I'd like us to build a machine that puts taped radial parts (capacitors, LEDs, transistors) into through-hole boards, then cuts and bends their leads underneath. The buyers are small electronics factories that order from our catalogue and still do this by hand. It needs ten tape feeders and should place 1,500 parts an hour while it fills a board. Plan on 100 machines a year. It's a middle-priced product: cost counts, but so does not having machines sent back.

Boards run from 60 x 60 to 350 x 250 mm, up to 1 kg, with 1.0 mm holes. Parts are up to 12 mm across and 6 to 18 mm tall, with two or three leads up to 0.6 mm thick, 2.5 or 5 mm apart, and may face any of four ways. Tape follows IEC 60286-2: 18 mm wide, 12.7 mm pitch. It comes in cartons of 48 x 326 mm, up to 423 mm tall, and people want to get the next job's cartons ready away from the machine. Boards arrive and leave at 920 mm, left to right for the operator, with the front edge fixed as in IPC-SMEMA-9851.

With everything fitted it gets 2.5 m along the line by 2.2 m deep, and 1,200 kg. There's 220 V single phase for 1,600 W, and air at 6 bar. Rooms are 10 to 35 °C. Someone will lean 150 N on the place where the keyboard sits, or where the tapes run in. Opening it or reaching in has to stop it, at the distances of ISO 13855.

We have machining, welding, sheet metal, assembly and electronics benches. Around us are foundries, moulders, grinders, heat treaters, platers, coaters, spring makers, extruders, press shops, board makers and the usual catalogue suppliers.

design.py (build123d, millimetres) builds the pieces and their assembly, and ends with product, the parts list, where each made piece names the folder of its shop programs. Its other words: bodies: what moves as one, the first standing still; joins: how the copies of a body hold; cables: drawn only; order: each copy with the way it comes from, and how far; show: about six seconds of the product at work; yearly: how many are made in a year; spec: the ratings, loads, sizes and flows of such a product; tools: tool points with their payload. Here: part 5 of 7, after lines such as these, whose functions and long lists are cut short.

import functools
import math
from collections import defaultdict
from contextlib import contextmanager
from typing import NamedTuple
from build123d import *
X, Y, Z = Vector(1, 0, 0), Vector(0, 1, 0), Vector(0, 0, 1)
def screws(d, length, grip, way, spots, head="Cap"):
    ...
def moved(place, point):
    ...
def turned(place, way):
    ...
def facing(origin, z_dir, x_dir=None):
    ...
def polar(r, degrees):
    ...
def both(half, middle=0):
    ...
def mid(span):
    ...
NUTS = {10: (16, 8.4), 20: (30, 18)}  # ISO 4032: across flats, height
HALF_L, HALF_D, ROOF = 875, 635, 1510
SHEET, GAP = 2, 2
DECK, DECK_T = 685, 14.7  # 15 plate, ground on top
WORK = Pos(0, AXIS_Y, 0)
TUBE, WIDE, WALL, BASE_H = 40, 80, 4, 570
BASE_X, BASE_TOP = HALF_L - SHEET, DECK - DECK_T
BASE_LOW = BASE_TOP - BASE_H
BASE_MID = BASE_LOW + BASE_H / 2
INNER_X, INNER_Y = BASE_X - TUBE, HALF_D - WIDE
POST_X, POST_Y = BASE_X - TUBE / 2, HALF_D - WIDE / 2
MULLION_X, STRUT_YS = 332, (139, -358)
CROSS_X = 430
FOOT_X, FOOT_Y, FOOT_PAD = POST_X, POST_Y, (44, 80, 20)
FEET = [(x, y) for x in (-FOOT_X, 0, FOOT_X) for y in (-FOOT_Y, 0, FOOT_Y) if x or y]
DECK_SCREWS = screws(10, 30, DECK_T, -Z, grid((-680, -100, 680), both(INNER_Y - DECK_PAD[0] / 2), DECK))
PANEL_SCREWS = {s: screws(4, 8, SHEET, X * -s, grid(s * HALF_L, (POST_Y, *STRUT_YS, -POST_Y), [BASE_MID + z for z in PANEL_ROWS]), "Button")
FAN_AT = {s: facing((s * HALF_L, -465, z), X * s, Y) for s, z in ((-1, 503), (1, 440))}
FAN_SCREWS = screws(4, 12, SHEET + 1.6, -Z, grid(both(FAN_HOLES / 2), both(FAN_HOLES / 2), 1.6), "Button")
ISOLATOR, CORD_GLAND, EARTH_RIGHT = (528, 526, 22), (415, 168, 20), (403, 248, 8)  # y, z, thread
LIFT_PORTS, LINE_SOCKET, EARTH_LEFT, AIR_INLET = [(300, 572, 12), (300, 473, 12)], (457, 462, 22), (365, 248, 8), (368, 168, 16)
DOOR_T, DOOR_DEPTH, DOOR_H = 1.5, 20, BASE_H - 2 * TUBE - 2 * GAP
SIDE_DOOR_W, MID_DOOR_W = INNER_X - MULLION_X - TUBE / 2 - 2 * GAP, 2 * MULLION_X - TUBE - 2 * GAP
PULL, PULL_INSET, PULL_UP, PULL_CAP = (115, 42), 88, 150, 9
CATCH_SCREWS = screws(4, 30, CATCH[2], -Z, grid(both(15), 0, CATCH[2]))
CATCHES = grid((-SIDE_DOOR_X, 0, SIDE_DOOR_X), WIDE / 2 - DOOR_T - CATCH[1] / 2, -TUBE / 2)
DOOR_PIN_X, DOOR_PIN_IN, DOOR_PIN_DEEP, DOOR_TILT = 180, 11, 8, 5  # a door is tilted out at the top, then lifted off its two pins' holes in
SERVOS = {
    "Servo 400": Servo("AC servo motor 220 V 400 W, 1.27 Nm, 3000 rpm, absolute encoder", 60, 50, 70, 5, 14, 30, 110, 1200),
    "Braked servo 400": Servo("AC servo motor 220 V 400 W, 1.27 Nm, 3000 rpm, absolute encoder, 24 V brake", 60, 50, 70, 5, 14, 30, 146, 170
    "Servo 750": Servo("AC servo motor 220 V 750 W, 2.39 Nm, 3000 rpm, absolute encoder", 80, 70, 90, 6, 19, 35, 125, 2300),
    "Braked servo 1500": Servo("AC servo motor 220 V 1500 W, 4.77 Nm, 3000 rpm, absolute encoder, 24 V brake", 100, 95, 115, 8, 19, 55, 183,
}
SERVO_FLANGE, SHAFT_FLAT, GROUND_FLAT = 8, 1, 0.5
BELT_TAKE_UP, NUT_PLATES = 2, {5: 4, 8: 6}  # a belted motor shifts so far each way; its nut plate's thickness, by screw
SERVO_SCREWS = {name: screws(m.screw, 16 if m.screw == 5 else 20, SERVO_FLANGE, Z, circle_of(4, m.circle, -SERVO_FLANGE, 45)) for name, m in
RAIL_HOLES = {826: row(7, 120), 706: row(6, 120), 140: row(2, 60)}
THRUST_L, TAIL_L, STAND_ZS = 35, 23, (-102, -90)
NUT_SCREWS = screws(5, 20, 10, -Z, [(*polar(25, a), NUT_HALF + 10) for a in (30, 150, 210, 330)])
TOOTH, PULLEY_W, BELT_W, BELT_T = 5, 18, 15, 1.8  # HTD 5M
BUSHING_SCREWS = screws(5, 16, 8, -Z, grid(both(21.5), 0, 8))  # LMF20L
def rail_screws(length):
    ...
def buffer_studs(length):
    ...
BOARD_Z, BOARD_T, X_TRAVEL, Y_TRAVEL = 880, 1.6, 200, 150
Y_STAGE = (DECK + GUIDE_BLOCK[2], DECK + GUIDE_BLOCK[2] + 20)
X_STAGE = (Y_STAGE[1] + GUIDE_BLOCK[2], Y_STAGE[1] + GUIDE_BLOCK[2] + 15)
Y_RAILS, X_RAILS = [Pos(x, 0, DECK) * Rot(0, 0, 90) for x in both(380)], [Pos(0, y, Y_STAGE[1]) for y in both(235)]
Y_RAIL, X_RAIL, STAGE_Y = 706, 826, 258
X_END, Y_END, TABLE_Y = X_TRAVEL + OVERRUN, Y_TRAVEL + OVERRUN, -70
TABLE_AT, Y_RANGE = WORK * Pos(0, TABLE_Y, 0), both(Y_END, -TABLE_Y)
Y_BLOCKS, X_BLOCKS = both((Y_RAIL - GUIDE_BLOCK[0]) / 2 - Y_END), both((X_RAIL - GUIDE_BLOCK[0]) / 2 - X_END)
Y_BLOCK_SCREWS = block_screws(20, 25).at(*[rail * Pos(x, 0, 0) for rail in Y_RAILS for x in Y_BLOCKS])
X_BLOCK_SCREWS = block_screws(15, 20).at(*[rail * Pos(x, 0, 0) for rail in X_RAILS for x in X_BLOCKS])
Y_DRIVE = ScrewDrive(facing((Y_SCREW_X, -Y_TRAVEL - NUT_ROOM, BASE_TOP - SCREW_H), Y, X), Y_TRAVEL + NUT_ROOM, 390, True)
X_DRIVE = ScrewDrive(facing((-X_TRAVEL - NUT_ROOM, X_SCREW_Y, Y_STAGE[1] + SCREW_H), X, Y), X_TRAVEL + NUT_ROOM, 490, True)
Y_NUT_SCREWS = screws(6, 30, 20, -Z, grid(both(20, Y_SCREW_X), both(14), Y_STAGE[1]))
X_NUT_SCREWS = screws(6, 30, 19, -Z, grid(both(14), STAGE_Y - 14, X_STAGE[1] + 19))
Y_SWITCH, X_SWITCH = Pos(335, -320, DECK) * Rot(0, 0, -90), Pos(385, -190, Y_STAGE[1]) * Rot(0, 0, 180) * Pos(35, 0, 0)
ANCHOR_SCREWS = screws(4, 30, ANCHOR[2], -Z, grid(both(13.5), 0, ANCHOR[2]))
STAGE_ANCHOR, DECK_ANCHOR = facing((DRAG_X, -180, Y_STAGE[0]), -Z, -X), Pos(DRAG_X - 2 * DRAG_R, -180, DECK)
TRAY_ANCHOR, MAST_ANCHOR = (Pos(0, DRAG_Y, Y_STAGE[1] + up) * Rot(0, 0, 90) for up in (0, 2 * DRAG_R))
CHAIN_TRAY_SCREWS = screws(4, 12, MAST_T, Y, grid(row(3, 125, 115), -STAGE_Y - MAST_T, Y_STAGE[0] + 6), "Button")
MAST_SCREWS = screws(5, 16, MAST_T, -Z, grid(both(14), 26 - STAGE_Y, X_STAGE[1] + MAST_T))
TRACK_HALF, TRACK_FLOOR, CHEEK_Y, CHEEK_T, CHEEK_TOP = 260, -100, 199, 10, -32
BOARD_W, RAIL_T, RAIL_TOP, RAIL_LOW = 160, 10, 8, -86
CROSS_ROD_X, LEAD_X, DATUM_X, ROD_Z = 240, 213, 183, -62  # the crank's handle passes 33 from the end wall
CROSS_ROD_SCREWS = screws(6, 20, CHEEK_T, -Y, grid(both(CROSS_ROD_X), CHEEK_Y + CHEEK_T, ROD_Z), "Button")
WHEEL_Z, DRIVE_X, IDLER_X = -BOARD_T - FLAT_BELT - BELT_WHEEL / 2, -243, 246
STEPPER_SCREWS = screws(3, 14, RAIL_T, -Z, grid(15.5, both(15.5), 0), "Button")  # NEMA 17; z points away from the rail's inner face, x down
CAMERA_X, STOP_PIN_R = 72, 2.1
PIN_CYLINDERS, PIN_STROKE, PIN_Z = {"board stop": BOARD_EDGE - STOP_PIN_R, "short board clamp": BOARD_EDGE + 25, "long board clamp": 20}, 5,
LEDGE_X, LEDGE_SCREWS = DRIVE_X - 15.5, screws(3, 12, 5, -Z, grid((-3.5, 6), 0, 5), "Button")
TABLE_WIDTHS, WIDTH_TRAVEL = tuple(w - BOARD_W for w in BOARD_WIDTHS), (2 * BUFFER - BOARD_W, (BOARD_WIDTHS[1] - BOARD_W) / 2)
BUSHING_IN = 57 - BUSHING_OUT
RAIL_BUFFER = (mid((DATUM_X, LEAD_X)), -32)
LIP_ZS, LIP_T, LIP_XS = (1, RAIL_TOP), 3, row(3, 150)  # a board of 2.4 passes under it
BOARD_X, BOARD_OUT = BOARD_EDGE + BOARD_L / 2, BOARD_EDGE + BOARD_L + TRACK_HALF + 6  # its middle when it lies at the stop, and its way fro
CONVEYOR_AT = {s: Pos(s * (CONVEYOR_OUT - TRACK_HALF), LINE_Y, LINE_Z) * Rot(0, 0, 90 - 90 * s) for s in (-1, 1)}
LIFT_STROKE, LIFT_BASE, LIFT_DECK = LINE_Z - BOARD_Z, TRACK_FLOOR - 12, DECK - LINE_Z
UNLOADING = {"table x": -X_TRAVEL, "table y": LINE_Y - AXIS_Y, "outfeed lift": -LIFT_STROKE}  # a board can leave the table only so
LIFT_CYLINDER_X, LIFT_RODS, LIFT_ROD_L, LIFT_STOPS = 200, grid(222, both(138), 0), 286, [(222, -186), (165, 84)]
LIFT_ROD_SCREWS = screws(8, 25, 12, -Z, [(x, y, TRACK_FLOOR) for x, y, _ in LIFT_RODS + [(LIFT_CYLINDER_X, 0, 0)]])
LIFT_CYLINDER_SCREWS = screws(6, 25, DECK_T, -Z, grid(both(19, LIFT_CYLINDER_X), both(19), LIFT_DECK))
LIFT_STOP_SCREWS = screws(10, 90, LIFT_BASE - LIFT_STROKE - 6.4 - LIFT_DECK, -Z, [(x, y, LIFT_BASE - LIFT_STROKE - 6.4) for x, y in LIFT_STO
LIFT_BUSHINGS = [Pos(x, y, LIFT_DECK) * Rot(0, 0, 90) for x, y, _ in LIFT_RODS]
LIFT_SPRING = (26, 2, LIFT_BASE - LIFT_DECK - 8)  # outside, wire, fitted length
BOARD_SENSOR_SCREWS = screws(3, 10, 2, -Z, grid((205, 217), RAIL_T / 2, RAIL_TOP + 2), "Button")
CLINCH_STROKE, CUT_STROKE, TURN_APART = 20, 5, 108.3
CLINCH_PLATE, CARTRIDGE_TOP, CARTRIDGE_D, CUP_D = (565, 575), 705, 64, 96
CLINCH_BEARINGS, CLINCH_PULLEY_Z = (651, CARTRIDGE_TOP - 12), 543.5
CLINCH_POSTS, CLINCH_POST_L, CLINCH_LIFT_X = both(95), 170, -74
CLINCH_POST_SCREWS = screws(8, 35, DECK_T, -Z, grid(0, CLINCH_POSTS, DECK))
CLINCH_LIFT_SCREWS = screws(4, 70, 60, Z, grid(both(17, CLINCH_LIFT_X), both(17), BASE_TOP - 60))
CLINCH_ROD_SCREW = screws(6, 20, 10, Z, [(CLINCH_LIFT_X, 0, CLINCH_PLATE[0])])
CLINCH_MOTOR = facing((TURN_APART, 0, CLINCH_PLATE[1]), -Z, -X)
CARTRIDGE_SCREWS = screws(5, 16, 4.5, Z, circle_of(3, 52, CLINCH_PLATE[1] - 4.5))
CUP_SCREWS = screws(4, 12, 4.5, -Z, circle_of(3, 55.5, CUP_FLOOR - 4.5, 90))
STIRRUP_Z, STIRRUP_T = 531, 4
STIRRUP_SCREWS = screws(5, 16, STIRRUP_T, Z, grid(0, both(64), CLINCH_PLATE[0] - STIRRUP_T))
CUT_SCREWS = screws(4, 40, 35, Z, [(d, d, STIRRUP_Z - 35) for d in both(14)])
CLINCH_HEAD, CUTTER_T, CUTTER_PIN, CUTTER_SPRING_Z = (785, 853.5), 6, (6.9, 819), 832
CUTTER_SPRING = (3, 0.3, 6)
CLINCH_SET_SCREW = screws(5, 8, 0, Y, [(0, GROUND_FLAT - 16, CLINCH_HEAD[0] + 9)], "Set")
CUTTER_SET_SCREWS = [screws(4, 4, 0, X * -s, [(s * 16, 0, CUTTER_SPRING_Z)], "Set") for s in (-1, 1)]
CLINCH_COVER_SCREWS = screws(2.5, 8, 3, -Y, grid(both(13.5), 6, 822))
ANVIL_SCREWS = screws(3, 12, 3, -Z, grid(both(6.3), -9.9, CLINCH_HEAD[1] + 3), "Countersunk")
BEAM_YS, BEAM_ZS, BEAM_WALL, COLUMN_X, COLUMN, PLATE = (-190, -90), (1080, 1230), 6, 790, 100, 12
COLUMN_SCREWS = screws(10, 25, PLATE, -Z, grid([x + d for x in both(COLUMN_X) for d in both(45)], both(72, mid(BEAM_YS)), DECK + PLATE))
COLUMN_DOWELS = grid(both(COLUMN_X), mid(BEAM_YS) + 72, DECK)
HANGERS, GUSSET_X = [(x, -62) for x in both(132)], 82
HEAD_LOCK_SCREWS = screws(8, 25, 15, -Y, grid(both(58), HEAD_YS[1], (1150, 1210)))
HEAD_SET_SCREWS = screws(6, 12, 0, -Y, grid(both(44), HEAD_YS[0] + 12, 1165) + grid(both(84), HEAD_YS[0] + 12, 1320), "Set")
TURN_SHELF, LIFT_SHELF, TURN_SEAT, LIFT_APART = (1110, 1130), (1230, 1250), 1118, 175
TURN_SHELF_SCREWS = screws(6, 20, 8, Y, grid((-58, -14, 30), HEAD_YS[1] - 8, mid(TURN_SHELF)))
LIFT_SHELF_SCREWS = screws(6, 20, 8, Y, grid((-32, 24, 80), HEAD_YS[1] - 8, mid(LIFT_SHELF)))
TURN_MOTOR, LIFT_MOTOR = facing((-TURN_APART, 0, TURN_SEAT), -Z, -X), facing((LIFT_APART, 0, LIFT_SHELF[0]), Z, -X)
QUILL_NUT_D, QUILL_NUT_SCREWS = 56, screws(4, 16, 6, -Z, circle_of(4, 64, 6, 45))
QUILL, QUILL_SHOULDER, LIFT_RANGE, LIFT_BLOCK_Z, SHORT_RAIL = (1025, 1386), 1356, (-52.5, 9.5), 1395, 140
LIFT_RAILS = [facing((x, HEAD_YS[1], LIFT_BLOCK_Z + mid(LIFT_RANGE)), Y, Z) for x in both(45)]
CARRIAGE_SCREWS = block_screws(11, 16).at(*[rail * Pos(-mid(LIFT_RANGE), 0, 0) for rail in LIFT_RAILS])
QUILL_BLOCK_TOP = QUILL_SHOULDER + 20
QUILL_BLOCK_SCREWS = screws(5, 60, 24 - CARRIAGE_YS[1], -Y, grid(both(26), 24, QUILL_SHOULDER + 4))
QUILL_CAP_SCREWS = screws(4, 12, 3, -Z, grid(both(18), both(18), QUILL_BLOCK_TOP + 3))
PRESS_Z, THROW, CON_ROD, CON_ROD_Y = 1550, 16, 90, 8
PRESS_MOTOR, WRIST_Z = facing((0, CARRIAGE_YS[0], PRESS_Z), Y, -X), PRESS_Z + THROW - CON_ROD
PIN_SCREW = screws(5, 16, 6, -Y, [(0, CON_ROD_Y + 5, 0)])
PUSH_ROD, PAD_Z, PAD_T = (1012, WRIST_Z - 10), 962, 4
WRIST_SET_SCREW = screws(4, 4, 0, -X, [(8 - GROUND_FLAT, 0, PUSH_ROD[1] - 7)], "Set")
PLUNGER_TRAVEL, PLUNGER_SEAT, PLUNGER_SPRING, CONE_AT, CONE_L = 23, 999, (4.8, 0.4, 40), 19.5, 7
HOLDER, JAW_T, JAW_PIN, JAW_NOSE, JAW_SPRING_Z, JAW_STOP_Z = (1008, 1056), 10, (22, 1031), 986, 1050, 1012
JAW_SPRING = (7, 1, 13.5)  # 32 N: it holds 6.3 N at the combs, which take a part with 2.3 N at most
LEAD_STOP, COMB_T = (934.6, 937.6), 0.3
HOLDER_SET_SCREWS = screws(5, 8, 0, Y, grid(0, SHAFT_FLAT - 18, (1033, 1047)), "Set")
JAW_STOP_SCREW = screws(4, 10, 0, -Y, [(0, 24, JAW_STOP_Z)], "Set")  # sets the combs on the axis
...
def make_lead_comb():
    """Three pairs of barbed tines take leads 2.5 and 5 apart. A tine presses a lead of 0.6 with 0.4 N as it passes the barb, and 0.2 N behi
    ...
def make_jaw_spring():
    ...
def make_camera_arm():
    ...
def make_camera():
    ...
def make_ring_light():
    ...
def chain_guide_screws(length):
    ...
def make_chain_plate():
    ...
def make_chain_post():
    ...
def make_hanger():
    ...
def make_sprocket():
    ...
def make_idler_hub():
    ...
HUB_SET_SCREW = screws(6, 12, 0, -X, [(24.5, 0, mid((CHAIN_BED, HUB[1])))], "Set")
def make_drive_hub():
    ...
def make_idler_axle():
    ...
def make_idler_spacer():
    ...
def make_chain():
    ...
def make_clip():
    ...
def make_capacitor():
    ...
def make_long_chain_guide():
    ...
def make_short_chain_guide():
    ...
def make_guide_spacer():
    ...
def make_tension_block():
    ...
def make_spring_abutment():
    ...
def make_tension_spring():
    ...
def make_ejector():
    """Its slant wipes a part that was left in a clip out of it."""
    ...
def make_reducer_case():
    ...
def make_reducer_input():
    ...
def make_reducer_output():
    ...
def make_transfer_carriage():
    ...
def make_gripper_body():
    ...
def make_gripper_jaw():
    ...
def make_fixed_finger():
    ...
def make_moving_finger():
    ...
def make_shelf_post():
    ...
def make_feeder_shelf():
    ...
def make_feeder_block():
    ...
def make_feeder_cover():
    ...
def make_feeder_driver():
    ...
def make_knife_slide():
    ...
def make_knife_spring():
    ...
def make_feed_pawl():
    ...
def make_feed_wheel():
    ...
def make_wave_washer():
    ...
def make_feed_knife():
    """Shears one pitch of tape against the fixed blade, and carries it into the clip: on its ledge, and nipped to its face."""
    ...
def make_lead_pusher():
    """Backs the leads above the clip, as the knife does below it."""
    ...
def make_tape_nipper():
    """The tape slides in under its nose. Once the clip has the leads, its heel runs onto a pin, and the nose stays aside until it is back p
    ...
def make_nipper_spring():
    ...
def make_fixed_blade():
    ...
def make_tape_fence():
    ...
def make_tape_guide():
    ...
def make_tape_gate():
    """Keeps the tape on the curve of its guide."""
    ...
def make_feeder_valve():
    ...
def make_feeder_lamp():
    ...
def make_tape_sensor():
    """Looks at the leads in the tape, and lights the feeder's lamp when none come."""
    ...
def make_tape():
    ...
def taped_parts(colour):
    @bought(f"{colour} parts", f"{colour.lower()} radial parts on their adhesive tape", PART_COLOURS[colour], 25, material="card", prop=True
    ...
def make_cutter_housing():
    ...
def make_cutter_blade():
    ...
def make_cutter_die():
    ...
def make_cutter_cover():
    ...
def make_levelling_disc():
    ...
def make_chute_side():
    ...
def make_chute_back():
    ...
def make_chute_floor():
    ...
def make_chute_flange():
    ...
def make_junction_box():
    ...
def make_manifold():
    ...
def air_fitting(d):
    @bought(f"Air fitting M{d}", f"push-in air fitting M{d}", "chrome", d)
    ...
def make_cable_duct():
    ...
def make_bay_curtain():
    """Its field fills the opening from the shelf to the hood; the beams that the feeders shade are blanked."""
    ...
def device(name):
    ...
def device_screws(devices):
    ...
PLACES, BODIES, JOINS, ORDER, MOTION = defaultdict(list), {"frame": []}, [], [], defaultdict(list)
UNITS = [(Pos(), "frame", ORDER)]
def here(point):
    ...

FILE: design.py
def toward(way):
    return [round(v, 6) for v in turned(UNITS[-1][0], way)]


def step(names, way, travel, **words):
    if "path" in words:
        words["path"] = [toward(move) for move in words["path"]]
    elif "in_place" not in words:
        words.update({"from": toward(way), "travel": travel})
    UNITS[-1][2].append({"put": names, **words})


@contextmanager
def unit(at=Pos(), body=None, group=None, way=Z, travel=100, **words):
    """Works in a unit's own coordinates, on a body; a group is built aside and then brought in."""
    place, outer, steps = UNITS[-1]
    UNITS.append((place * at, body or outer, [] if group else steps))
    yield
    own = UNITS.pop()[2]
    if group:
        steps.append({"group": group, "steps": own})
        step(["@" + group], turned(at, way), travel, **words)


def copy_of(make, at=Pos(), body=None):
    PLACES[make.piece].append(UNITS[-1][0] * at)
    name = f"{make.piece}-{len(PLACES[make.piece])}"
    if (body or UNITS[-1][1]) != "frame":
        BODIES.setdefault(body or UNITS[-1][1], []).append(name)
    return name


def join(name, how, *others):
    JOINS.extend([name, other, how] for other in others)
    return name


def put(make, at=Pos(), way=Z, travel=60, body=None, **words):
    """Brings one copy in from the side that way names in the piece's own coordinates."""
    name = copy_of(make, at, body)
    step([name], turned(at, way), travel, **words)
    return name


def put_unit(makes, bodies, at=Pos(), way=Z, travel=60):
    """Brings in the parts of one bought unit."""
    names = [copy_of(make, at, body) for make, body in zip(makes, bodies)]
    step(names, turned(at, way), travel)
    return names


def fasten(*patterns, body=None, **words):
    """Screws on whatever moves, and all set screws, go in with medium threadlocker."""
    names = []
    for s in patterns:
        ways = defaultdict(list)
        for at, way in s.seats:
            names.append(copy_of(screw(s.head, s.d, s.length), facing(at, -way), body))
            ways[tuple(round(v, 6) for v in -way)].append(names[-1])
        for way, alike in ways.items():
            step(alike, way, s.length + 12, **words)
    return names


def fit_press_nuts(sheet, t, *patterns):
    for s in patterns:
        step([join(copy_of(press_nut(s.d), facing(at + way * (s.grip + t), way)), "press", sheet) for at, way in s.seats], s.seats[0][1], 10)


def joint(name, kind, at, axis, span=None, on=None, **words):
    """A joint, and the body of the same name that it moves."""
    MOTION["joints"].append({"name": name, "type": kind, "on": on or UNITS[-1][1], "moves": name, "at": here(at), "axis": toward(axis),
                             **({"range": list(span)} if span else {}), **words})
    return name


def drive(name, by, rated, peak, speed, **words):
    MOTION["drives"].append({"joint": name, "by": list(by), "rated": rated, "peak": peak, "speed": speed, **words})


def couple(follows, leads, between, **words):
    MOTION["couples"].append({"follows": follows, "drive": leads, "between": list(between), **words})


def stop(name, at, *between):
    MOTION["stops"].append({"joint": name, "at": at, "between": list(between)})


def air_drive(name, cylinder, bore, span, speed):
    """A cylinder at 0.6 MPa, whose piston ends the stroke."""
    force = 0.6 * math.pi * bore ** 2 / 4
    drive(name, cylinder, round(0.8 * force), round(force), speed)
    for end in span:
        stop(name, end, *cylinder)


def fit_base():
    with unit(group="base"):  # MIG welded, dressed flush, then coated
        low, high = BASE_LOW + TUBE / 2, BASE_TOP - TUBE / 2
        posts, lintels, sills, ends = {}, {}, {}, {}
        for side in (1, -1):
            with unit(Rot(0, 0, 90 - 90 * side), group=f"base side {side + 2}", way=Y):
                sills[side] = put(make_sill, Pos(0, POST_Y, low))
                mullions = [join(put(make_mullion, Pos(x, HALF_D - TUBE / 2, BASE_MID)), "weld", sills[side]) for x in both(MULLION_X)]
                lintels[side] = join(put(make_lintel, Pos(0, POST_Y, high)), "weld", *mullions)
                for end in (1, -1):
                    post = put(make_corner_post, Pos(end * POST_X, POST_Y, BASE_MID) * Rot(0, 0, 90 - 90 * end), X)
                    posts[end * side, side] = join(post, "weld", sills[side], lintels[side])
        for end in (1, -1):
            corners = posts[end, 1], posts[end, -1]
            ends[end] = join(put(make_end_sill, Pos(end * INNER_X, 0, low), -Z), "weld", *corners)
            upper = join(put(make_end_rail, Pos(end * POST_X, 0, BASE_TOP - WIDE / 2), Z, 100), "weld", *corners)
            for y in STRUT_YS:
                join(put(make_strut, Pos(end * POST_X, y, BASE_MID) * Rot(0, 0, 90 - 90 * end), X), "weld", ends[end], upper)
            join(put(make_cross_rail, Pos(end * CROSS_X, 0, BASE_TOP - WIDE / 2), Z, 100), "weld", *lintels.values())
        for at, _ in DECK_SCREWS.seats:
            join(put(make_deck_pad, Pos(at.X, at.Y, BASE_TOP)), "weld", lintels[1 if at.Y > 0 else -1])
        for x, y in FEET:
            end, side = x // FOOT_X, y // FOOT_Y
            join(put(make_foot_pad, Pos(x, y, BASE_LOW), -Z), "weld", posts[end, side] if x and y else ends[end] if x else sills[side])
        for x, y in FEET:
            with unit(Pos(x, y, 0), group=f"foot {x} {y}", way=-Z, travel=60):
                put(make_levelling_foot)
                put(nut(20), Pos(0, 0, BASE_LOW - FOOT_PAD[2] - NUTS[20][1]))
        put(make_earth_stud, Pos(0, POST_Y, high) * LINTEL_EARTH)


def fit_in_panel(make, at, d, sheet=SHEET):
    name = put(make, at, Z, 70)
    put(panel_nut(d), at * Pos(0, 0, -sheet - 4), -Z, 50)
    return name


def fit_pull(size, sheet, at, panel):
    dish, cap = flush_pull(size, sheet)
    names = [copy_of(dish, at), copy_of(cap, at), copy_of(cap, at * Rot(0, 0, 180))]
    step(names, turned(at, Z), 30)
    join(panel, "snap", *names[1:])


def fit_panels():
    for side, make, fittings in ((-1, make_right_end_panel, [(make_cord_gland, CORD_GLAND), (make_earth_post, EARTH_RIGHT)]),
                                 (1, make_left_end_panel, [(make_line_socket, LINE_SOCKET), (make_earth_post, EARTH_LEFT), (make_air_inlet, AIR_INLET)])):
        with unit(group=make.piece.lower(), way=X * side, travel=150):
            put(make)
            for part, (y, z, d) in fittings + [(make_bulkhead_union, port) for port in LIFT_PORTS]:
                fit_in_panel(part, facing((side * HALF_L, y, z), X * side, Y), d)
            if side < 0:
                with unit(facing((-HALF_L, *ISOLATOR[:2]), -X, Y)):
                    put_unit([make_isolator, make_isolator_knob], [None, None])
                    put(panel_nut(ISOLATOR[2]), Pos(0, 0, -SHEET - 4), -Z)
            with unit(FAN_AT[side]):
                put(make_fan, way=-Z)
                put(make_fan_guard)
                fasten(FAN_SCREWS)
        fasten(PANEL_SCREWS[side])


def fit_doors():
    for side in (1, -1):
        with unit(Rot(0, 0, 90 - 90 * side)):
            for x, y, _ in CATCHES:
                with unit(facing((x, POST_Y + y, BASE_TOP - TUBE), -Z, X)):
                    catch = put(make_door_magnet, way=-Y, travel=40)
                    fasten(CATCH_SCREWS)
                tilt = {"at": here((x, HALF_D - DOOR_PIN_IN + 6, BASE_LOW + TUBE)), "axis": toward(-X), "angle": DOOR_TILT}
                lifted = Vector(0, *polar(DOOR_PIN_DEEP + 2, 90 - DOOR_TILT))
                with unit(facing((x, HALF_D, BASE_MID), Y, -X), group=f"door {side * x:.0f} {side + 2}", turn=tilt, path=[lifted, Y * 40]):
                    panel = put(make_side_door if x else make_middle_door)
                    join(put(make_door_stud, facing((60, DOOR_H / 2 - 50, -DOOR_T), -Z)), "weld", panel)
                    for pin in both(DOOR_PIN_X):
                        join(put(make_door_pin, facing((pin, -DOOR_H / 2, -DOOR_PIN_IN), Y), -Z), "weld", panel)
                    for pull in both((SIDE_DOOR_W if x else MID_DOOR_W) / 2 - PULL_INSET):
                        fit_pull(PULL, DOOR_T, Pos(pull, PULL_UP, 0), panel)
                join(panel, "magnet", catch)


def fit_servo(name, at, rotor, shelf=0):
    """shelf: the thickness through which a belted motor is screwed to its nut plate."""
    joint(rotor, "hinge", at.position, turned(at, Z))
    motor, fixing = put_unit(servo(name), [None, rotor], at, -Z, SERVOS[name].reach + 10), SERVO_SCREWS[name]
    if shelf:
        put(make_small_nut_plate if fixing.d == 5 else make_large_nut_plate, at * Pos(0, 0, shelf))
        fixing = fixing._replace(grip=fixing.grip + shelf, length=next(n for n in (20, 22, 35) if n >= fixing.grip + shelf + NUT_PLATES[fixing.d]))
    fasten(fixing.at(at))
    return motor


def fit_guide(length, at, blocks, slide, span):
    """A rail with its blocks, and the two pairs of buffers that end their travel."""
    make_rail, make_block = guide(length)
    with unit(at):
        names = [copy_of(make_rail)] + [copy_of(make_block, Pos(x, 0, 0), slide) for x in blocks]
        step(names, Z, 40)
        for k, hole in enumerate(RAIL_HOLES[length]):  # a block over a screw is slid aside
            over = {name: toward(X * (hole - x - math.copysign(45, hole))) for name, x in zip(names[1:], blocks) if abs(hole - x) < 45}
            fasten(rail_screws(length).only(k), **({"aside": over} if over else {}))
        buffers = [put(make_buffer, Pos(spot), travel=35) for spot, _ in buffer_studs(length).seats]
        stop(slide, span[0], names[1], buffers[0])
        stop(slide, span[1], names[-1], buffers[-1])


def fit_switch(at, make=make_home_switch, way=Z):
    put(make, at, way, 30)
    fasten(SENSOR_SCREWS.at(at))


def fit_screw_drive(slide, layout, make_housing, along=0):
    """400 W servo, coupling and ball screw: 1.27 Nm over a lead of 20 gives 360 N."""
    make_spindle, make_ball_nut = ball_screw(layout.end, layout.tail)
    rotor, at_nut = f"{slide} screw", Pos(0, 0, layout.nut + along)
    with unit(layout.at):
        with unit(group=rotor, way=Y, travel=130):
            pair = [copy_of(make_spindle, body=rotor), copy_of(make_ball_nut, at_nut, slide)]
            step(pair, Z, 60)
            put(make_housing, Pos(0, 0, along) * layout.at.inverse(), turned(layout.at, -Z), layout.nut + 110, slide)
            fasten(NUT_SCREWS.at(at_nut), body=slide)
            join(put_unit([make_thrust_unit, make_thrust_unit_rings], [None, rotor], way=-Z, travel=80)[1], "press", pair[0])
            if layout.tail:
                join(put_unit([make_tail_unit, make_tail_unit_ring], [None, rotor], Pos(0, 0, layout.end))[1], "press", pair[0])
            coupling = join(put(make_coupling, way=-Z, body=rotor), "clamp", pair[0])
        put(make_motor_stand, way=Y, travel=90)
        fasten(*layout._replace(at=Pos()).seats)
        motor = fit_servo("Servo 400", Pos(0, 0, STAND_ZS[0]), rotor)
    join(coupling, "clamp", motor[1])
    couple(rotor, slide, pair, ratio=-360 / 20, unit=True)
    drive(slide, motor, 360, 1080, 1000)


def fit_pulley(teeth, bore, at, body, way=Z):
    name = put(pulley(teeth, bore), at, way, 110 if bore == 22 else 40, body)
    fasten((PULLEY_SCREWS if bore == 22 else pulley_set_screw(teeth, bore)).at(at), body=body)
    return name


def fit_spring(make, at, length, far_body, **words):
    name = put(make, at, **words)
    MOTION["springs"].append({"copy": name, "from": [UNITS[-1][1], here(at.position)], "to": [far_body, here(moved(at, Z * length))]})


def rail_place(side):
    return Pos(0, BOARD_W / 2 if side > 0 else -BOARD_W / 2 - RAIL_T, 0)


def fit_belt(name, side):
    """Stepper, pulley, idler and belt on one rail."""
    at, idle = rail_face(side, DRIVE_X), rail_face(side, IDLER_X)
    joint(name, "hinge", at.position, Y)
    motor = put_unit([make_stepper_stator, make_stepper_rotor], [None, name], at, -Z)
    fasten(STEPPER_SCREWS.at(at))
    wheel = put(make_belt_pulley, at, body=name)
    fasten(BELT_PULLEY_SCREW.at(at), body=name)
    put(make_shim_ring, idle)
    idler = put_unit(bearing(625, 18), [joint(f"{name} idler", "hinge", idle.position, Y), None], idle * Pos(0, 0, 1))
    fasten(screws(5, 16, 6, -Z, [(0, 0, 6)]).at(idle))
    put(make_belt_bed, rail_face(side, 0))
    fasten(BED_SCREWS.at(rail_face(side, 0)))
    put(make_board_ledge, rail_face(side, LEDGE_X))
    fasten(LEDGE_SCREWS.at(rail_face(side, LEDGE_X)))
    couple(f"{name} idler", name, [idler[0], wheel], belt=put(make_flat_belt, facing(at.position, Y * -side, X), in_place="wound"))
    drive(name, motor, 0.2, 0.28, 2000)


def fit_cheek(side):
    return put(make_track_cheek, Pos(0, 0 if side > 0 else -2 * CHEEK_Y - CHEEK_T, 0), Y * side)


def fit_cross_rods():
    for x in both(CROSS_ROD_X):
        put(make_cross_rod, facing((x, -CHEEK_Y, ROD_Z), Y), travel=420)


def fit_deck():
    with unit(group="deck", travel=260):
        deck = put(make_deck)
        put(make_earth_stud, DECK_EARTH)
        for spot in RISERS.values():
            join(put(grommet(RISER_D, 16), Pos(*spot, DECK)), "press", deck)
        with unit(WORK):
            joint("table y", "slide", (0, TABLE_Y, Y_STAGE[0]), Y, Y_RANGE)
            fit_screw_drive("table y", Y_DRIVE, make_y_nut_housing, TABLE_Y)
            fit_clinch()
        for spot in CHAIN_POSTS:
            put(make_chain_post, Pos(*spot, DECK))
        for spot in SHELF_POSTS:
            put(make_shelf_post, Pos(*spot, DECK))
        fasten(POST_FOOT_SCREWS)
    fasten(DECK_SCREWS)


def fit_table_rail(side, make_bushing):
    rail = put(make_table_rail)
    bushings = [join(put(make_bushing, rail_face(side, x, ROD_Z), travel=70), "press", rail) for x in both(CROSS_ROD_X)]
    fit_belt(f"table {'front' if side > 0 else 'rear'} belt", side)
    put(make_board_lip, Pos(0, 0 if side > 0 else RAIL_T + LIP_T, 0))
    fasten(lip_screws(side))
    return bushings


def fit_table_track():
    """The front rail is the datum: its bushings are fast between cheek and collars. The rear rail is slid up to a board and locked."""
    middle, rods = Pos(0, -TABLE_Y, 0), ("Cross rod-1", "Cross rod-2")
    slide = joint("table rear rail", "slide", (CROSS_ROD_X, -TABLE_Y - BOARD_W / 2, ROD_Z), -Y, TABLE_WIDTHS)
    setting = MOTION["joints"][-1]
    with unit(middle * rail_place(-1), slide, slide, -Y):
        locks = fit_table_rail(-1, make_locking_bushing)
        for name, x in PIN_CYLINDERS.items():
            joint(name, "slide", (x, RAIL_T, PIN_Z), Y, (0, PIN_STROKE))
            air_drive(name, put_unit([make_pin_cylinder, make_pin_cylinder_rod], [None, name], rail_face(-1, x, PIN_Z), -Z), 10, (0, PIN_STROKE), 100)
    with unit(middle * rail_place(1)):
        with unit(group="table front rail", way=Y):
            fit_table_rail(1, make_rail_bushing)
            put(make_edge_sensor, rail_face(1, PIN_CYLINDERS["short board clamp"], PIN_Z), -Z)
        collars = [join(put(make_stop_collar, rail_face(1, x, ROD_Z) * Pos(0, 0, BUSHING_IN), X), "clamp", rod) for x, rod in zip(both(CROSS_ROD_X), rods)]
    fit_cross_rods()
    setting["holds_by"] = [locks[1], rods[1]]
    stop(slide, TABLE_WIDTHS[0], locks[1], collars[1])
    stop(slide, TABLE_WIDTHS[1], locks[1], fit_cheek(-1))
    fit_cheek(1)
    fasten(CROSS_ROD_SCREWS.at(Pos(), Rot(0, 0, 180)))


def fit_chain_anchor(at, way=Z):
    put(make_chain_anchor, at, way)
    fasten(ANCHOR_SCREWS.at(at))


def fit_table():
    with unit(WORK):
        for at in Y_RAILS:
            fit_guide(Y_RAIL, at, [x + TABLE_Y for x in Y_BLOCKS], "table y", Y_RANGE)
        fit_switch(Y_SWITCH)
        fit_chain_anchor(DECK_ANCHOR)
    with unit(TABLE_AT, "table y"):
        with unit(group="y stage", travel=260):
            put(make_y_stage)
            fit_chain_anchor(STAGE_ANCHOR)
            put(make_chain_tray, way=-Y)
            fasten(CHAIN_TRAY_SCREWS)
            fit_chain_anchor(TRAY_ANCHOR)
        fasten(Y_BLOCK_SCREWS, Y_NUT_SCREWS)
        joint("table x", "slide", (0, 0, X_STAGE[0]), X, both(X_END))
        for at in X_RAILS:
            fit_guide(X_RAIL, at, X_BLOCKS, "table x", both(X_END))
        fit_switch(X_SWITCH)
        fit_screw_drive("table x", X_DRIVE, make_x_nut_housing)
    with unit(TABLE_AT * Pos(0, 0, BOARD_Z), "table x"):
        with unit(group="table track", path=[Y * -40, Z * 220]):
            fit_table_track()
            put(make_x_stage, Pos(0, 0, -BOARD_Z), -Z)
            fasten(cheek_screws(X_STAGE[1] - X_STAGE[0]))
        with unit(Pos(0, 0, -BOARD_Z)):
            put(make_chain_mast)
            fasten(X_BLOCK_SCREWS, X_NUT_SCREWS, MAST_SCREWS)
            fit_chain_anchor(MAST_ANCHOR)
        board = joint("board", "slide", (BOARD_X, -TABLE_Y, 0), -X, (0, BOARD_OUT), loose=True, after=UNLOADING)
        put(make_board, Pos(BOARD_X, -TABLE_Y, 0), -X, BOARD_OUT, board)  # it lies on the belts, under the lips

def fit_conveyor(name, front):
    """front: the side of the conveyor's own y that faces the operator."""
    lift, crank = joint(f"{name} lift", "slide", (LIFT_CYLINDER_X, 0, LIFT_BASE), Z, (-LIFT_STROKE, 0)), f"{name} crank"
    front_cap = Pos(LIFT_CYLINDER_X, 0, LIFT_DECK - DECK_T)
    make_body, make_rod = cylinder(40, 50, 54, 38, 165, 16, LIFT_BASE - LIFT_DECK + DECK_T - 50, -8, sensed=True)
    ram = [copy_of(make_body, front_cap), copy_of(make_rod, front_cap * Pos(0, 0, 50), lift)]
    step(ram, -Z, 150)
    fasten(LIFT_CYLINDER_SCREWS)
    air_drive(lift, ram, 40, (0,), 200)
    for at in LIFT_BUSHINGS:
        put(make_ball_bushing, at, travel=90)
        fasten(BUSHING_SCREWS.at(at))
    for x, y in LIFT_STOPS:
        put(nut(10), Pos(x, y, LIFT_DECK))
    stops = fasten(LIFT_STOP_SCREWS)
    fit_spring(make_lift_spring, LIFT_BUSHINGS[front > 0] * Pos(0, 0, 8), LIFT_SPRING[2], lift)
    with unit(body=lift, group=name, travel=320):
        # The front rail is set once, to the fixed rail of the line (IPC-SMEMA-9851). The crank moves the rear rail alone, and fits either screw.
        winders = {-front: (crank, LEAD_X), front: (f"{name} datum screw", DATUM_X)}
        along = {side: facing((x, 0, ROD_Z), Y * -side, (-1, 0, 1)) for side, (_, x) in winders.items()}
        spindles = {side: put(make_width_screw, along[side], body=body) for side, (body, _) in winders.items()}
        for side in (-1, 1):
            word, (winder, winder_x) = f"{name} {'front' if side == front else 'rear'}", winders[side]
            joint(f"{word} rail", "slide", (winder_x, side * BOARD_W / 2, ROD_Z), Y * side, WIDTH_TRAVEL)
            with unit(rail_place(side), f"{word} rail", f"{word} rail", Y * side, 220):
                rail = put(make_conveyor_rail)
                for x in both(CROSS_ROD_X):
                    join(put(make_rail_bushing, rail_face(side, x, ROD_Z), -Z), "press", rail)
                runner = join(put(make_width_nut, rail_face(side, winder_x, ROD_Z), -Z), "press", rail)
                put(make_buffer, rail_face(side, *RAIL_BUFFER))
                fit_belt(f"{word} belt", side)
                if side == front:
                    put(make_board_sensor)
                    fasten(BOARD_SENSOR_SCREWS)
            couple(f"{word} rail", winder, [runner, spindles[side]], ratio=2 / 360, unit=True)
            joint(winder, "hinge", along[side].position, Y * -side, [180 * end for end in WIDTH_TRAVEL], holds_by=[runner, spindles[side]])  # the screw locks itself
        fit_cross_rods()
        for side in (-1, 1):
            cheek = fit_cheek(side)
            for x in (DATUM_X, LEAD_X):
                join(put(make_plain_bush, facing((x, side * CHEEK_Y, ROD_Z), Y * side)), "press", cheek)
        fasten(CROSS_ROD_SCREWS.at(Pos(), Rot(0, 0, 180)))
        put(make_width_crank, along[-front] * Pos(0, 0, CHEEK_Y + 12), body=crank)
        fasten(CRANK_SCREW.at(along[-front] * Pos(0, 0, CHEEK_Y + 12)), body=crank)
        with unit(group=f"{name} base", way=-Z):
            stop(lift, -LIFT_STROKE, put(make_conveyor_base), stops[0])
            for x, y, _ in LIFT_RODS:
                put(make_lift_rod, Pos(x, y, LIFT_BASE - LIFT_ROD_L), -Z)
            fasten(LIFT_ROD_SCREWS.only(0, 1))
        fasten(cheek_screws(TRACK_FLOOR - LIFT_BASE))
    fasten(LIFT_ROD_SCREWS.only(2), body=lift)


def fit_conveyors():
    for side, name in ((1, "infeed"), (-1, "outfeed")):
        with unit(CONVEYOR_AT[side]):
            fit_conveyor(name, side)


def fit_clinch_head():
    across_leads = Rot(0, 0, -90)
    with unit(across_leads, "clinch turn", "clinch head", travel=80):
        housing = put(make_clinch_housing)
        for side, make in ((-1, make_wide_cutter), (1, make_narrow_cutter)):
            name = joint(make.piece.lower(), "hinge", (side * CUTTER_PIN[0], 0, CUTTER_PIN[1]), Y * side, (0, 3.4))
            join(put(dowel(3, 12), facing((side * CUTTER_PIN[0], -9, CUTTER_PIN[1]), Y)), "press", housing)
            cutter = put(make, Rot(0, 0, 90 - 90 * side), Y * side, body=name)
            fit_spring(make_cutter_spring, facing((side * 12, 0, CUTTER_SPRING_Z), X * -side), CUTTER_SPRING[2], name, way=-Z)
            MOTION["followers"].append({"joint": name, "between": [cutter, "Clinch driver-1"], "toward": -1})
        fasten(*CUTTER_SET_SCREWS)
        cover = put(make_clinch_cover, Pos(0, 0.1, 0), Y)
        fasten(CLINCH_COVER_SCREWS.at(Pos(0, 0.1, 0)))
        join(put(make_lead_sensor, facing((0, 6.1, 828), Y)), "glue", cover)
        put(make_anvil)
        fasten(ANVIL_SCREWS)
    fasten(CLINCH_SET_SCREW.at(across_leads), body="clinch turn")


def fit_clinch():
    lift = joint("clinch lift", "slide", (0, 0, CLINCH_PLATE[1]), Z, (0, CLINCH_STROKE))
    for y in CLINCH_POSTS:
        post = put(make_clinch_post, Pos(0, y, BASE_TOP - CLINCH_POST_L), -Z)
        collar = join(put(make_height_collar, Pos(0, y, CLINCH_PLATE[1] + 8 + CLINCH_STROKE), -Z, 130), "clamp", post)
    fasten(CLINCH_POST_SCREWS)
    front = facing((CLINCH_LIFT_X, 0, BASE_TOP - 60), -Z, X)
    stroke = CLINCH_STROKE + 1  # its cushions take the 0.46 J of 5.7 kg at 400 mm/s
    make_body, make_rod = cylinder(32, stroke, 44, 34, 60, 12, front.position.Z - CLINCH_PLATE[1] - stroke, -6, sensed=True, cushioned=True)
    ram = [copy_of(make_body, front), copy_of(make_rod, front * Pos(0, 0, stroke), lift)]
    step(ram, -Z, 60)
    fasten(CLINCH_LIFT_SCREWS)
    air_drive(lift, ram, 29.6, (0,), 400)  # it pulls, on the ring round its rod
    with unit(body=lift, group="clinch", way=-Z, travel=380):
        turn, cut = joint("clinch turn", "hinge", (0, 0, CARTRIDGE_TOP), Z, both(180)), joint("clinch cut", "slide", (0, 0, STIRRUP_Z), Z, (0, CUT_STROKE))
        put(make_clinch_plate)
        for y in CLINCH_POSTS:
            runner = put(make_ball_bushing, Pos(0, y, CLINCH_PLATE[1]), travel=90)
            fasten(BUSHING_SCREWS.at(Pos(0, y, CLINCH_PLATE[1])))
        stop(lift, CLINCH_STROKE, runner, collar)
        cartridge = put(make_clinch_cartridge)
        fasten(CARTRIDGE_SCREWS)
        with unit(body=turn, group="clinch spindle", travel=180):
            spindle = put(make_clinch_spindle)
            for z in reversed(CLINCH_BEARINGS):
                outer, inner = put_unit(bearing(6005), [lift, turn], Pos(0, 0, z), -Z, 180)
                join(outer, "press", cartridge)
                join(inner, "press", spindle)
                if z > CLINCH_BEARINGS[0]:
                    put(make_clinch_spacer, way=-Z, travel=180)
            put(lock_nut(25, 1.5, 38, 7), facing((0, 0, CLINCH_BEARINGS[0]), -Z), travel=120)
        put(make_offcut_cup, travel=120)
        fasten(CUP_SCREWS)
        join(put(make_slinger, travel=120, body=turn), "glue", spindle)
        motor = fit_servo("Servo 400", CLINCH_MOTOR, "clinch motor", CLINCH_PLATE[1] - CLINCH_PLATE[0])
        small = fit_pulley(24, 14, facing((TURN_APART, 0, CLINCH_PULLEY_Z + PULLEY_W), -Z, -X), "clinch motor")
        large = put(pulley(48, 20), facing((0, 0, CLINCH_PULLEY_Z + PULLEY_W), -Z, -X), body=turn)
        fasten(screws(5, 8, 0, X, [(GROUND_FLAT - 18, 0, CLINCH_PULLEY_Z + PULLEY_W / 2)], "Set"), body=turn)
        couple("clinch motor", turn, [small, large], belt=put(timing_belt(400, 48, 24, TURN_APART), Pos(0, 0, CLINCH_PULLEY_Z), in_place="wound"))
        drive(turn, motor, 2.4, 7.2, 9000)
        with unit(group="cut cylinder", way=-Z, travel=360):
            put(make_cylinder_stirrup)
            ram = put_unit(cylinder(25, CUT_STROKE, 40, 28, 35, 10, 5, -5, True), [None, cut], Pos(0, 0, STIRRUP_Z), -Z)
            fasten(CUT_SCREWS)
            put(make_clinch_driver, body=cut)
        fasten(STIRRUP_SCREWS)
        air_drive(cut, ram, 25, (0, CUT_STROKE), 300)
        fit_clinch_head()
    fasten(CLINCH_ROD_SCREW, body=lift)


def fit_beam():
    with unit(group="beam", travel=520):  # MIG welded and stress relieved
        beam, feet = put(make_beam), []
        for x in both(COLUMN_X):
            column = join(put(make_column, Pos(x, 0, 0), -Z), "weld", beam)
            feet.append(join(put(make_column_foot, Pos(x, 0, 0), -Z), "weld", column))
        gussets = [join(put(make_head_gusset, Pos(x, 0, 0), Y, 120), "weld", beam) for x in both(GUSSET_X)]
        join(put(make_head_pad, WORK, Y), "weld", *gussets)
        for spot in HANGERS:
            join(put(make_hanger_lug, Pos(*spot, BEAM_ZS[0]), -Z), "weld", beam)
    for make, (x, y, z) in zip((dowel(8, 24), make_diamond_pin), COLUMN_DOWELS):
        join(put(make, Pos(x, y, z - PLATE)), "press", "Deck-1")
    fasten(COLUMN_SCREWS, screws(10, 30, PLATE, -Z, [(*spot, BEAM_ZS[0] + PLATE) for spot in HANGERS]))
    put(make_work_lamp, LAMP_AT)
    fasten(LAMP_SCREWS.at(LAMP_AT))


def fit_press():
    """Eccentric, connecting rod and push rod, on the carriage."""
    press = joint("press", "hinge", PRESS_MOTOR.position, Y, (0, 180))
    pusher = joint("pusher", "slide", (0, 0, PUSH_ROD[0]), Z, (-2 * THROW, 0))
    link = joint("connecting rod", "hinge", (0, CON_ROD_Y, PRESS_Z + THROW), Y, on=press)
    make_stator, make_rotor = servo("Braked servo 400")
    motor = [copy_of(make_stator, PRESS_MOTOR * Rot(0, 0, -90)), copy_of(make_rotor, PRESS_MOTOR, press)]
    step(motor, -Y, 60)
    fasten(SERVO_SCREWS["Braked servo 400"].at(PRESS_MOTOR))
    drive(press, motor, 1.27, 3.8, 18000, brake=True)
    with unit(body=pusher, group="push rod", way=-Z, travel=460):
        sleeve, slide = put(make_pusher), joint("plunger", "slide", (0, 0, PLUNGER_SEAT), Z, (0, PLUNGER_TRAVEL))
        plunger = put(make_plunger, travel=70, body=slide)
        pad = join(put(make_pusher_pad, way=-Z, body=slide), "glue", plunger)
        fit_spring(make_plunger_spring, facing((0, 0, PLUNGER_SEAT + 2 + PLUNGER_SPRING[2]), -Z), PLUNGER_SPRING[2], slide, way=-Z)
        join(put(make_push_rod), "press", sleeve)
        stop(slide, 0, plunger, sleeve)
        stop(slide, PLUNGER_TRAVEL, pad, sleeve)
    put(make_wrist_block, travel=20, body=pusher, path=[Z * 20, Y * 80])
    fasten(WRIST_SET_SCREW, body=pusher)
    put(make_eccentric, PRESS_MOTOR, body=press)
    fasten(ECCENTRIC_SCREW.at(PRESS_MOTOR), body=press)
    pins = ((WRIST_Z, pusher), (PRESS_Z + THROW, press))
    for z, body in pins:
        put(make_shim_ring, facing((0, CON_ROD_Y - 1, z), Y), body=body)
    with unit(body=link, group=link, way=Y):
        rod = put(make_connecting_rod, facing((0, CON_ROD_Y, WRIST_Z), Y, Z))
        for z, body in pins:
            join(put_unit(bearing(625), [link, body], facing((0, CON_ROD_Y, z), Y))[0], "press", rod)
    for z, body in pins:
        fasten(PIN_SCREW.at(Pos(0, 0, z)), body=body)
    MOTION["loops"].append({"between": [link, pusher], "at": here((0, CON_ROD_Y + 2.5, WRIST_Z)), "axis": [0, 1, 0]})


def fit_jaw():
    with unit(body="head turn", group="jaw", way=-Z):
        jaw = joint("jaw", "hinge", (0, *JAW_PIN), X, (0, 7))
        holder = put(make_jaw_holder)
        fit_spring(make_jaw_spring, facing((0, 12.5, JAW_SPRING_Z), Y), JAW_SPRING[2], jaw)
    fasten(HOLDER_SET_SCREWS, body="head turn")
    return holder


def fit_head():
    with unit(WORK, group="head", way=Y, travel=260):
        lift = joint("head lift", "slide", (0, 0, QUILL_SHOULDER), Z, LIFT_RANGE)
        turn = joint("head turn", "hinge", (0, 0, QUILL_SHOULDER), Z, both(180), on=lift)
        spline, lead = (joint(name, "hinge", (0, 0, shelf[1]), Z) for name, shelf in (("spline nut", TURN_SHELF), ("screw nut", LIFT_SHELF)))
        put(make_head_plate)
        with unit(group="turn shelf", way=Y):
            put(make_turn_shelf)
            lower = put_unit([make_quill_nut_flange, make_spline_nut], [None, spline], Pos(0, 0, TURN_SHELF[1]))
            fasten(QUILL_NUT_SCREWS.at(Pos(0, 0, TURN_SHELF[1])))
            motor, level = fit_servo("Braked servo 400", TURN_MOTOR, "turn motor", TURN_SEAT - TURN_SHELF[0]), facing((0, 0, TURN_SHELF[1] - 24), -Z, -X)
            wheels = [fit_pulley(24, 14, level * Pos(TURN_APART, 0, 0), "turn motor"), fit_pulley(48, 22, level, spline)]
            turn_belt = put(timing_belt(400, 48, 24, TURN_APART), level, in_place="wound")
            drive(turn, motor, 2.4, 7.2, 9000, brake=True)  # the quill stays up only if both its nuts are held
        couple(spline, turn, [lower[1], "Quill-1"], ratio=1, unit=True)
        couple("turn motor", spline, wheels, belt=turn_belt)
        with unit(group="lift shelf", way=Y, travel=140):
            put(make_lift_shelf)
            upper = put_unit([make_quill_nut_flange, make_screw_nut], [None, lead], Pos(0, 0, LIFT_SHELF[1]))
            fasten(QUILL_NUT_SCREWS.at(Pos(0, 0, LIFT_SHELF[1])))
            motor, level = fit_servo("Braked servo 1500", LIFT_MOTOR, "lift motor", LIFT_SHELF[1] - LIFT_SHELF[0]), Pos(0, 0, LIFT_SHELF[1] + 12)
            wheels = [fit_pulley(40, 19, level * Pos(LIFT_APART, 0, 0) * Rot(0, 0, 180), "lift motor"), fit_pulley(40, 22, level, lead)]
            lift_belt = put(timing_belt(550, 40, 40, LIFT_APART), level, in_place="wound")
            drive(lift, motor, 1300, 3900, 1000, brake=True, **{"with": turn})
        couple(lead, lift, [upper[1], "Quill-1"], ratio=-360 / 20, unit=True)  # the screw nut also turns along with the head
        couple("lift motor", lead, wheels, belt=lift_belt)
        fasten(TURN_SHELF_SCREWS, LIFT_SHELF_SCREWS)
        for at in LIFT_RAILS:
            fit_guide(SHORT_RAIL, at, [-mid(LIFT_RANGE)], lift, LIFT_RANGE)
        fit_switch(LIFT_SWITCH)
        with unit(body=lift):
            put(make_head_carriage, way=Y, travel=120)
            fasten(CARRIAGE_SCREWS)
            put(make_quill_spacer, way=Y)
            with unit(group="quill block", way=Y, travel=120):
                housing = put(make_quill_block)
                rings = [put_unit(bearing(6003), [lift, turn], Pos(0, 0, QUILL_SHOULDER + dz)) for dz in (0, 10)]
                put(make_quill_cap)
                fasten(QUILL_CAP_SCREWS)
            fasten(QUILL_BLOCK_SCREWS)
            with unit(body=turn, group="quill", way=-Z, travel=380):
                quill = put(make_quill)
                join(put(make_plain_bush, Pos(0, 0, QUILL[0]), -Z), "press", quill)
                join(put(make_plain_bush, Pos(0, 0, QUILL[1] - 10)), "press", quill)
            for outer, inner in rings:
                join(outer, "press", housing)
                join(inner, "press", quill)
            put(lock_nut(17, 1, 28, 6), Pos(0, 0, QUILL_BLOCK_TOP), travel=230, body=turn)
            holder = fit_jaw()
            fit_press()
        with unit(body="jaw", group="lead jaw", way=Y):
            finger = put(make_lead_jaw)
            put(make_lead_comb, Pos(0, 0, LEAD_STOP[1]), -Z)
            put(make_lead_stop, way=-Z)
            put(make_lead_comb, Pos(0, 0, LEAD_STOP[0] - COMB_T), -Z)
            fasten(COMB_SCREWS.only(0), COMB_SCREWS.only(1))
            stop("jaw", 0, *fasten(JAW_STOP_SCREW), holder)
        join(put(dowel(4, 32), facing((-16, *JAW_PIN), X), -Z, 40, turn), "press", holder)
        MOTION["followers"].append({"joint": "jaw", "between": [finger, "Pusher-1"], "toward": -1})
        put(make_camera_arm, way=Y, travel=140)
        fasten(CAMERA_ARM_SCREWS)
        camera = put(make_camera, way=Y, travel=100)
        fasten(CAMERA_SCREWS)
        join(put(make_ring_light, Pos(CAMERA_X, 0, 0), -Z), "clamp", camera)
    fasten(HEAD_LOCK_SCREWS.at(WORK), HEAD_SET_SCREWS.at(WORK))


def sprocket_place(wheel):
    """A sprocket is turned so that a tooth gap takes a roller."""
    roller = next(pin for pin in PINS if abs((pin - wheel).length - SPROCKET_R) < 1e-6)
    return facing(wheel, Z, roller - wheel)


def fit_transfer():
    with unit(WORK):
        slide = joint("transfer", "slide", (TRANSFER_RAIL_X, TRANSFER_Y, CHAIN_PLATE[1]), Y, TRANSFER_RANGE)
        fit_guide(SHORT_RAIL, TRANSFER_RAIL, [-mid(TRANSFER_RANGE)], slide, TRANSFER_RANGE)
        fit_switch(TRANSFER_SWITCH)
        fit_screw_drive(slide, TRANSFER_DRIVE, make_transfer_carriage)
        fasten(TRANSFER_SCREWS, body=slide)
        with unit(body=slide, group="gripper", way=-Z):
            grip = joint("grip", "slide", (FINGER_XS[1], GRIPPER[1][1] - 5, 923), -X, (0, GRIP_STROKE))
            air_drive(grip, put_unit([make_gripper_body, make_gripper_jaw], [None, grip]), 10, (0, GRIP_STROKE), 200)
            for make, x, fixing, body in zip((make_fixed_finger, make_moving_finger), FINGER_XS, FINGER_SCREWS, (slide, grip)):
                put(make, Pos(x, 0, 0), -Z, body=body)
                fasten(fixing, body=body)
        fasten(GRIPPER_SCREWS, body=slide)


def fit_chain():
    with unit(group="chain unit", travel=330):
        put(make_chain_plate)
        for spot in HANGERS:
            put(make_hanger, Pos(*spot, CHAIN_PLATE[1]))
        fasten(HANGER_SCREWS)
        fit_switch(PART_SENSOR, make_part_sensor)
        at, wheels = sprocket_place(DRIVE_WHEEL), {}
        joint("chain", "hinge", DRIVE_WHEEL + Z * CHAIN_Z, Z)
        gears = [copy_of(make_reducer_case, REDUCER_AT), copy_of(make_reducer_input, REDUCER_AT, "chain motor"),
                 copy_of(make_reducer_output, facing(REDUCER_AT.position, -Z, turned(at, X)), "chain")]
        step(gears, Z, 70)
        fasten(REDUCER_SCREWS.at(REDUCER_AT))
        motor = fit_servo("Servo 750", REDUCER_AT * Pos(0, 0, -REDUCER_L), "chain motor")
        join(gears[1], "clamp", motor[1])
        couple("chain motor", "chain", gears[1:], ratio=-10, unit=True)
        drive("chain", motor, 22, 64, 1800)
        with unit(at, "chain", "drive sprocket", -Z):
            put(make_drive_hub)
            driver = put(make_sprocket, way=-Z)
            fasten(HUB_SCREWS)
        fasten(HUB_SET_SCREW.at(at), body="chain")
        with unit(TENSIONER_AT):
            put(make_spring_abutment)
            fasten(ABUTMENT_SCREWS)
            put(make_tension_spring, facing((-58, 0, 10), X))
            put(make_tension_block, way=X)
        for k, wheel in enumerate([wheel for wheel in WHEELS if wheel != DRIVE_WHEEL], 1):
            name = joint(f"idler {k}", "hinge", wheel + Z * CHAIN_Z, Z)
            with unit(sprocket_place(wheel), group=name, way=-Z):
                boss_name = put(make_idler_hub, body=name)
                wheels[name] = put(make_sprocket, way=-Z, body=name)
                fasten(HUB_SCREWS, body=name)
                for z in (HUB[0] + 10, HUB[0]):
                    join(put_unit(bearing(6003), [name, None], Pos(0, 0, z), -Z)[0], "press", boss_name)
                put(make_idler_axle, way=-Z)
                put(make_idler_spacer)
        fasten(AXLE_SCREWS.only(0, 1), screws(10, 50, 35, -Z, [(0, 0, 20)]).at(TENSIONER_AT))
        for length, at in CHAIN_GUIDES:
            for x in CHAIN_GUIDE_HOLES[length]:
                put(make_guide_spacer, at * Pos(x, 24, 0), -Z)
            put(make_long_chain_guide if length > 200 else make_short_chain_guide, at, -Z)
            fasten(chain_guide_screws(length).at(at))
        fit_switch(CHAIN_SWITCH, make_part_sensor, -Y)
        chain = put(make_chain, in_place="wound")
        for name, sprocket in wheels.items():
            couple(name, "chain", [sprocket, driver], belt=chain)
        for k, link in enumerate(LINKS[::2]):
            clip = join(put(make_clip, link, path=[Z * 8.8, turned(link, -Y) * 70]), "clamp", chain)
            if k in LOADED_CLIPS:
                join(put(make_capacitor, link * Pos(0, -CLIP_REACH, 0), -Y), "clamp", clip)
        put(make_ejector, EJECTOR_AT, -Y, 100)
        fasten(EJECTOR_SCREWS.at(EJECTOR_AT))
        fit_transfer()
    fasten(AXLE_SCREWS.only(2, 3, 4))


def fit_ram(name, at, bore, stroke, **extras):
    joint(name, "slide", at.position, Y, (0, stroke))
    air_drive(name, put_unit(cylinder(bore, stroke, *RAMS[bore], 10, 6, **extras), [None, name], at, -Z), bore, (0, stroke), 300)
    fasten(RAM_SCREWS[bore].at(at))


def fit_knife(name, casting, driver):
    """The knife on its slide, with the nipper and the pin that opens it."""
    slide = joint(f"{name} knife", "slide", (0, KNIFE_Y, DRIVER_LOW + 6), Y, (0, KNIFE_STROKE))
    with unit(body=slide, group=slide):
        runner = put(make_knife_slide)
        knife = put(make_feed_knife)
        put(make_lead_pusher)
        fasten(PUSHER_SCREWS)
        hinge = joint(f"{name} nipper", "hinge", (*NIP_PIVOT, mid(NIP_ZS)), Z, (0, NIP_OPEN))
        fit_spring(make_nipper_spring, facing((KNIFE_SIDE + 1, NIP_SPRING_Y, mid(NIP_ZS)), -X), NIP_SPRING[2], hinge)
        nipper = put(make_tape_nipper, way=-X, body=hinge)
        put(shoulder_screw(4, 5, 3, 6), Pos(*NIP_PIVOT, NIP_ZS[0]))
    fit_spring(make_knife_spring, facing((-DRIVER_HALF / 2, HOME_LUG[0], mid((SLIDE_LOW, SLIDE_TOP))), -Y, Z), KNIFE_SPRING[2], slide, way=X)
    cam = join(put(dowel(4, 32), Pos(*NIP_CAM, NIP_ZS[1] - 32)), "press", casting)
    MOTION["followers"] += [{"joint": slide, "between": [runner, driver], "toward": -1}, {"joint": hinge, "between": [nipper, cam], "toward": -1}]
    stop(slide, 0, runner, casting)
    stop(hinge, 0, nipper, knife)

def fit_feeder(name):
    with unit(group=name, travel=130):
        casting = put(make_feeder_block)
        with unit(body=name, group=f"{name} driver"):
            driver = put(make_feeder_driver)
            pawl = put(make_feed_pawl, way=X)
            fasten(PAWL_SCREW)
        fit_ram(name, FEED_CYLINDER, 25, FEED_STROKE, cushioned=True)  # it slows the pawl, so that the wheel doesn't run on
        fit_knife(name, casting, driver)
        wheel = put(make_feed_wheel, Pos(*FEED_WHEEL), body=f"{name} wheel")
        washer = put(make_wave_washer, Pos(*FEED_WHEEL, DRIVER_LOW + WHEEL_H))
        put(shoulder_screw(8, WHEEL_PIN, 6, 11), Pos(*FEED_WHEEL, DRIVER_LOW))
        joint(f"{name} wheel", "hinge", (*FEED_WHEEL, TAPE_Z), Z, holds_by=[washer, wheel])
        MOTION["limbs"].append({"name": f"{name} pawl", "of": pawl, "box": [[0, PAWL_TIP[1] - 1, DRIVER_LOW], [PAWL_TIP[0] + 1, PAWL_ROOT[1], FEED_BLOCK[2][1]]],
                                "at": here((*PAWL_ROOT, DRIVER_LOW + 6)), "axis": [0, 0, -1], "range": [0, 12]})
        MOTION["followers"].append({"joint": f"{name} pawl", "between": [f"{name} pawl", wheel], "toward": -1})
        step([join(copy_of(dowel(3, 12), Pos(x, y, z - 6)), "press", casting) for x, y, z in BLADE_DOWELS], Z, 40)
        put(make_fixed_blade)
        put(make_tape_fence, way=X)
        put(make_tape_guide, way=-Z)
        put(make_feeder_valve, way=-Z)
        put(make_tape_gate, way=-X)
        fasten(BLADE_SCREWS, FENCE_SCREWS, GUIDE_SCREWS, VALVE_SCREWS, GATE_SCREWS)
    put(make_feeder_cover)
    fasten(FEEDER_SCREWS)
    put(make_feeder_lamp, Pos(FEEDER_LAMP))
    put(make_tape_sensor, Pos(TAPE_SENSOR))


def fit_bay():
    with unit(group="manifold", way=-Y):
        put(make_manifold)
        y, z = mid(MANIFOLD[1]) + 6, mid(MANIFOLD[2])
        for at in [Pos(x, y, MANIFOLD[2][1]) for x in MANIFOLD_PORTS]:
            put(air_fitting(8), at)
        put(air_fitting(10), facing((MANIFOLD[0][1], y, z), X))
        fasten(screws(10, 10, 0, X, [(MANIFOLD[0][0], y, z)], "Set"))  # plug
    fasten(MANIFOLD_SCREWS)
    put(make_cable_duct, way=-Y, travel=120)
    fasten(DUCT_SCREW.at(*[Pos(*spot, DECK) for spot in SHELF_POSTS]))
    with unit(group="feeder shelf", travel=400):
        shelf = put(make_feeder_shelf)
        with unit(group="chute", way=-Z):  # TIG welded
            flange = put(make_chute_flange)
            sides = [join(put(make_chute_side, Pos(0, y, 0), -Z), "weld", flange) for y in (CHUTE_YS[0], CHUTE_YS[1] - CHUTE_T)]
            join(put(make_chute_back, way=-X), "weld", *sides)
            join(put(make_chute_floor, way=Vector(1, 0, -1).normalized()), "weld", *sides)
        put(make_junction_box, way=-Z)
        for at in BARRIERS:
            put(make_bay_curtain, at)
        put(make_levelling_disc, DISC_AT)
        fasten(CHUTE_SCREWS, JUNCTION_SCREWS, BARRIER_SCREWS.at(*BARRIERS), DISC_SCREW.at(DISC_AT))
        for at in FEEDERS:
            join(put(dowel(6, 16), at * Pos(*FEEDER_DOWEL, SHELF[1] - 12)), "press", shelf)
        with unit(CUTTER_AT):
            put(make_cutter_housing)
            put(make_cutter_blade, body="tape cutter")
            fit_ram("tape cutter", CUTTER_CYLINDER, 32, SHEAR_STROKE, sensed=True)
            put(make_cutter_die)
            put(make_cutter_cover)
            fasten(DIE_SCREWS, CUTTER_SCREWS)
    fasten(SHELF_SCREWS)


def fit_feeders():
    for k, at in enumerate(FEEDERS, 1):
        with unit(at):
            fit_feeder(f"feeder {k}")


def fit_tapes():
    for k, (at, colour) in enumerate(zip(FEEDERS, STATION_PARTS), 1):
        tape = join(put(make_tape, at, in_place="threaded"), "rests", f"Tape guide-{k}")
        join(put(taped_parts(colour), at, in_place="threaded"), "glue", tape)


def fit_devices(devices):
    for name, spot in devices:
        put(device(name), Pos(*spot), travel=220)
    fasten(*device_screws(devices))
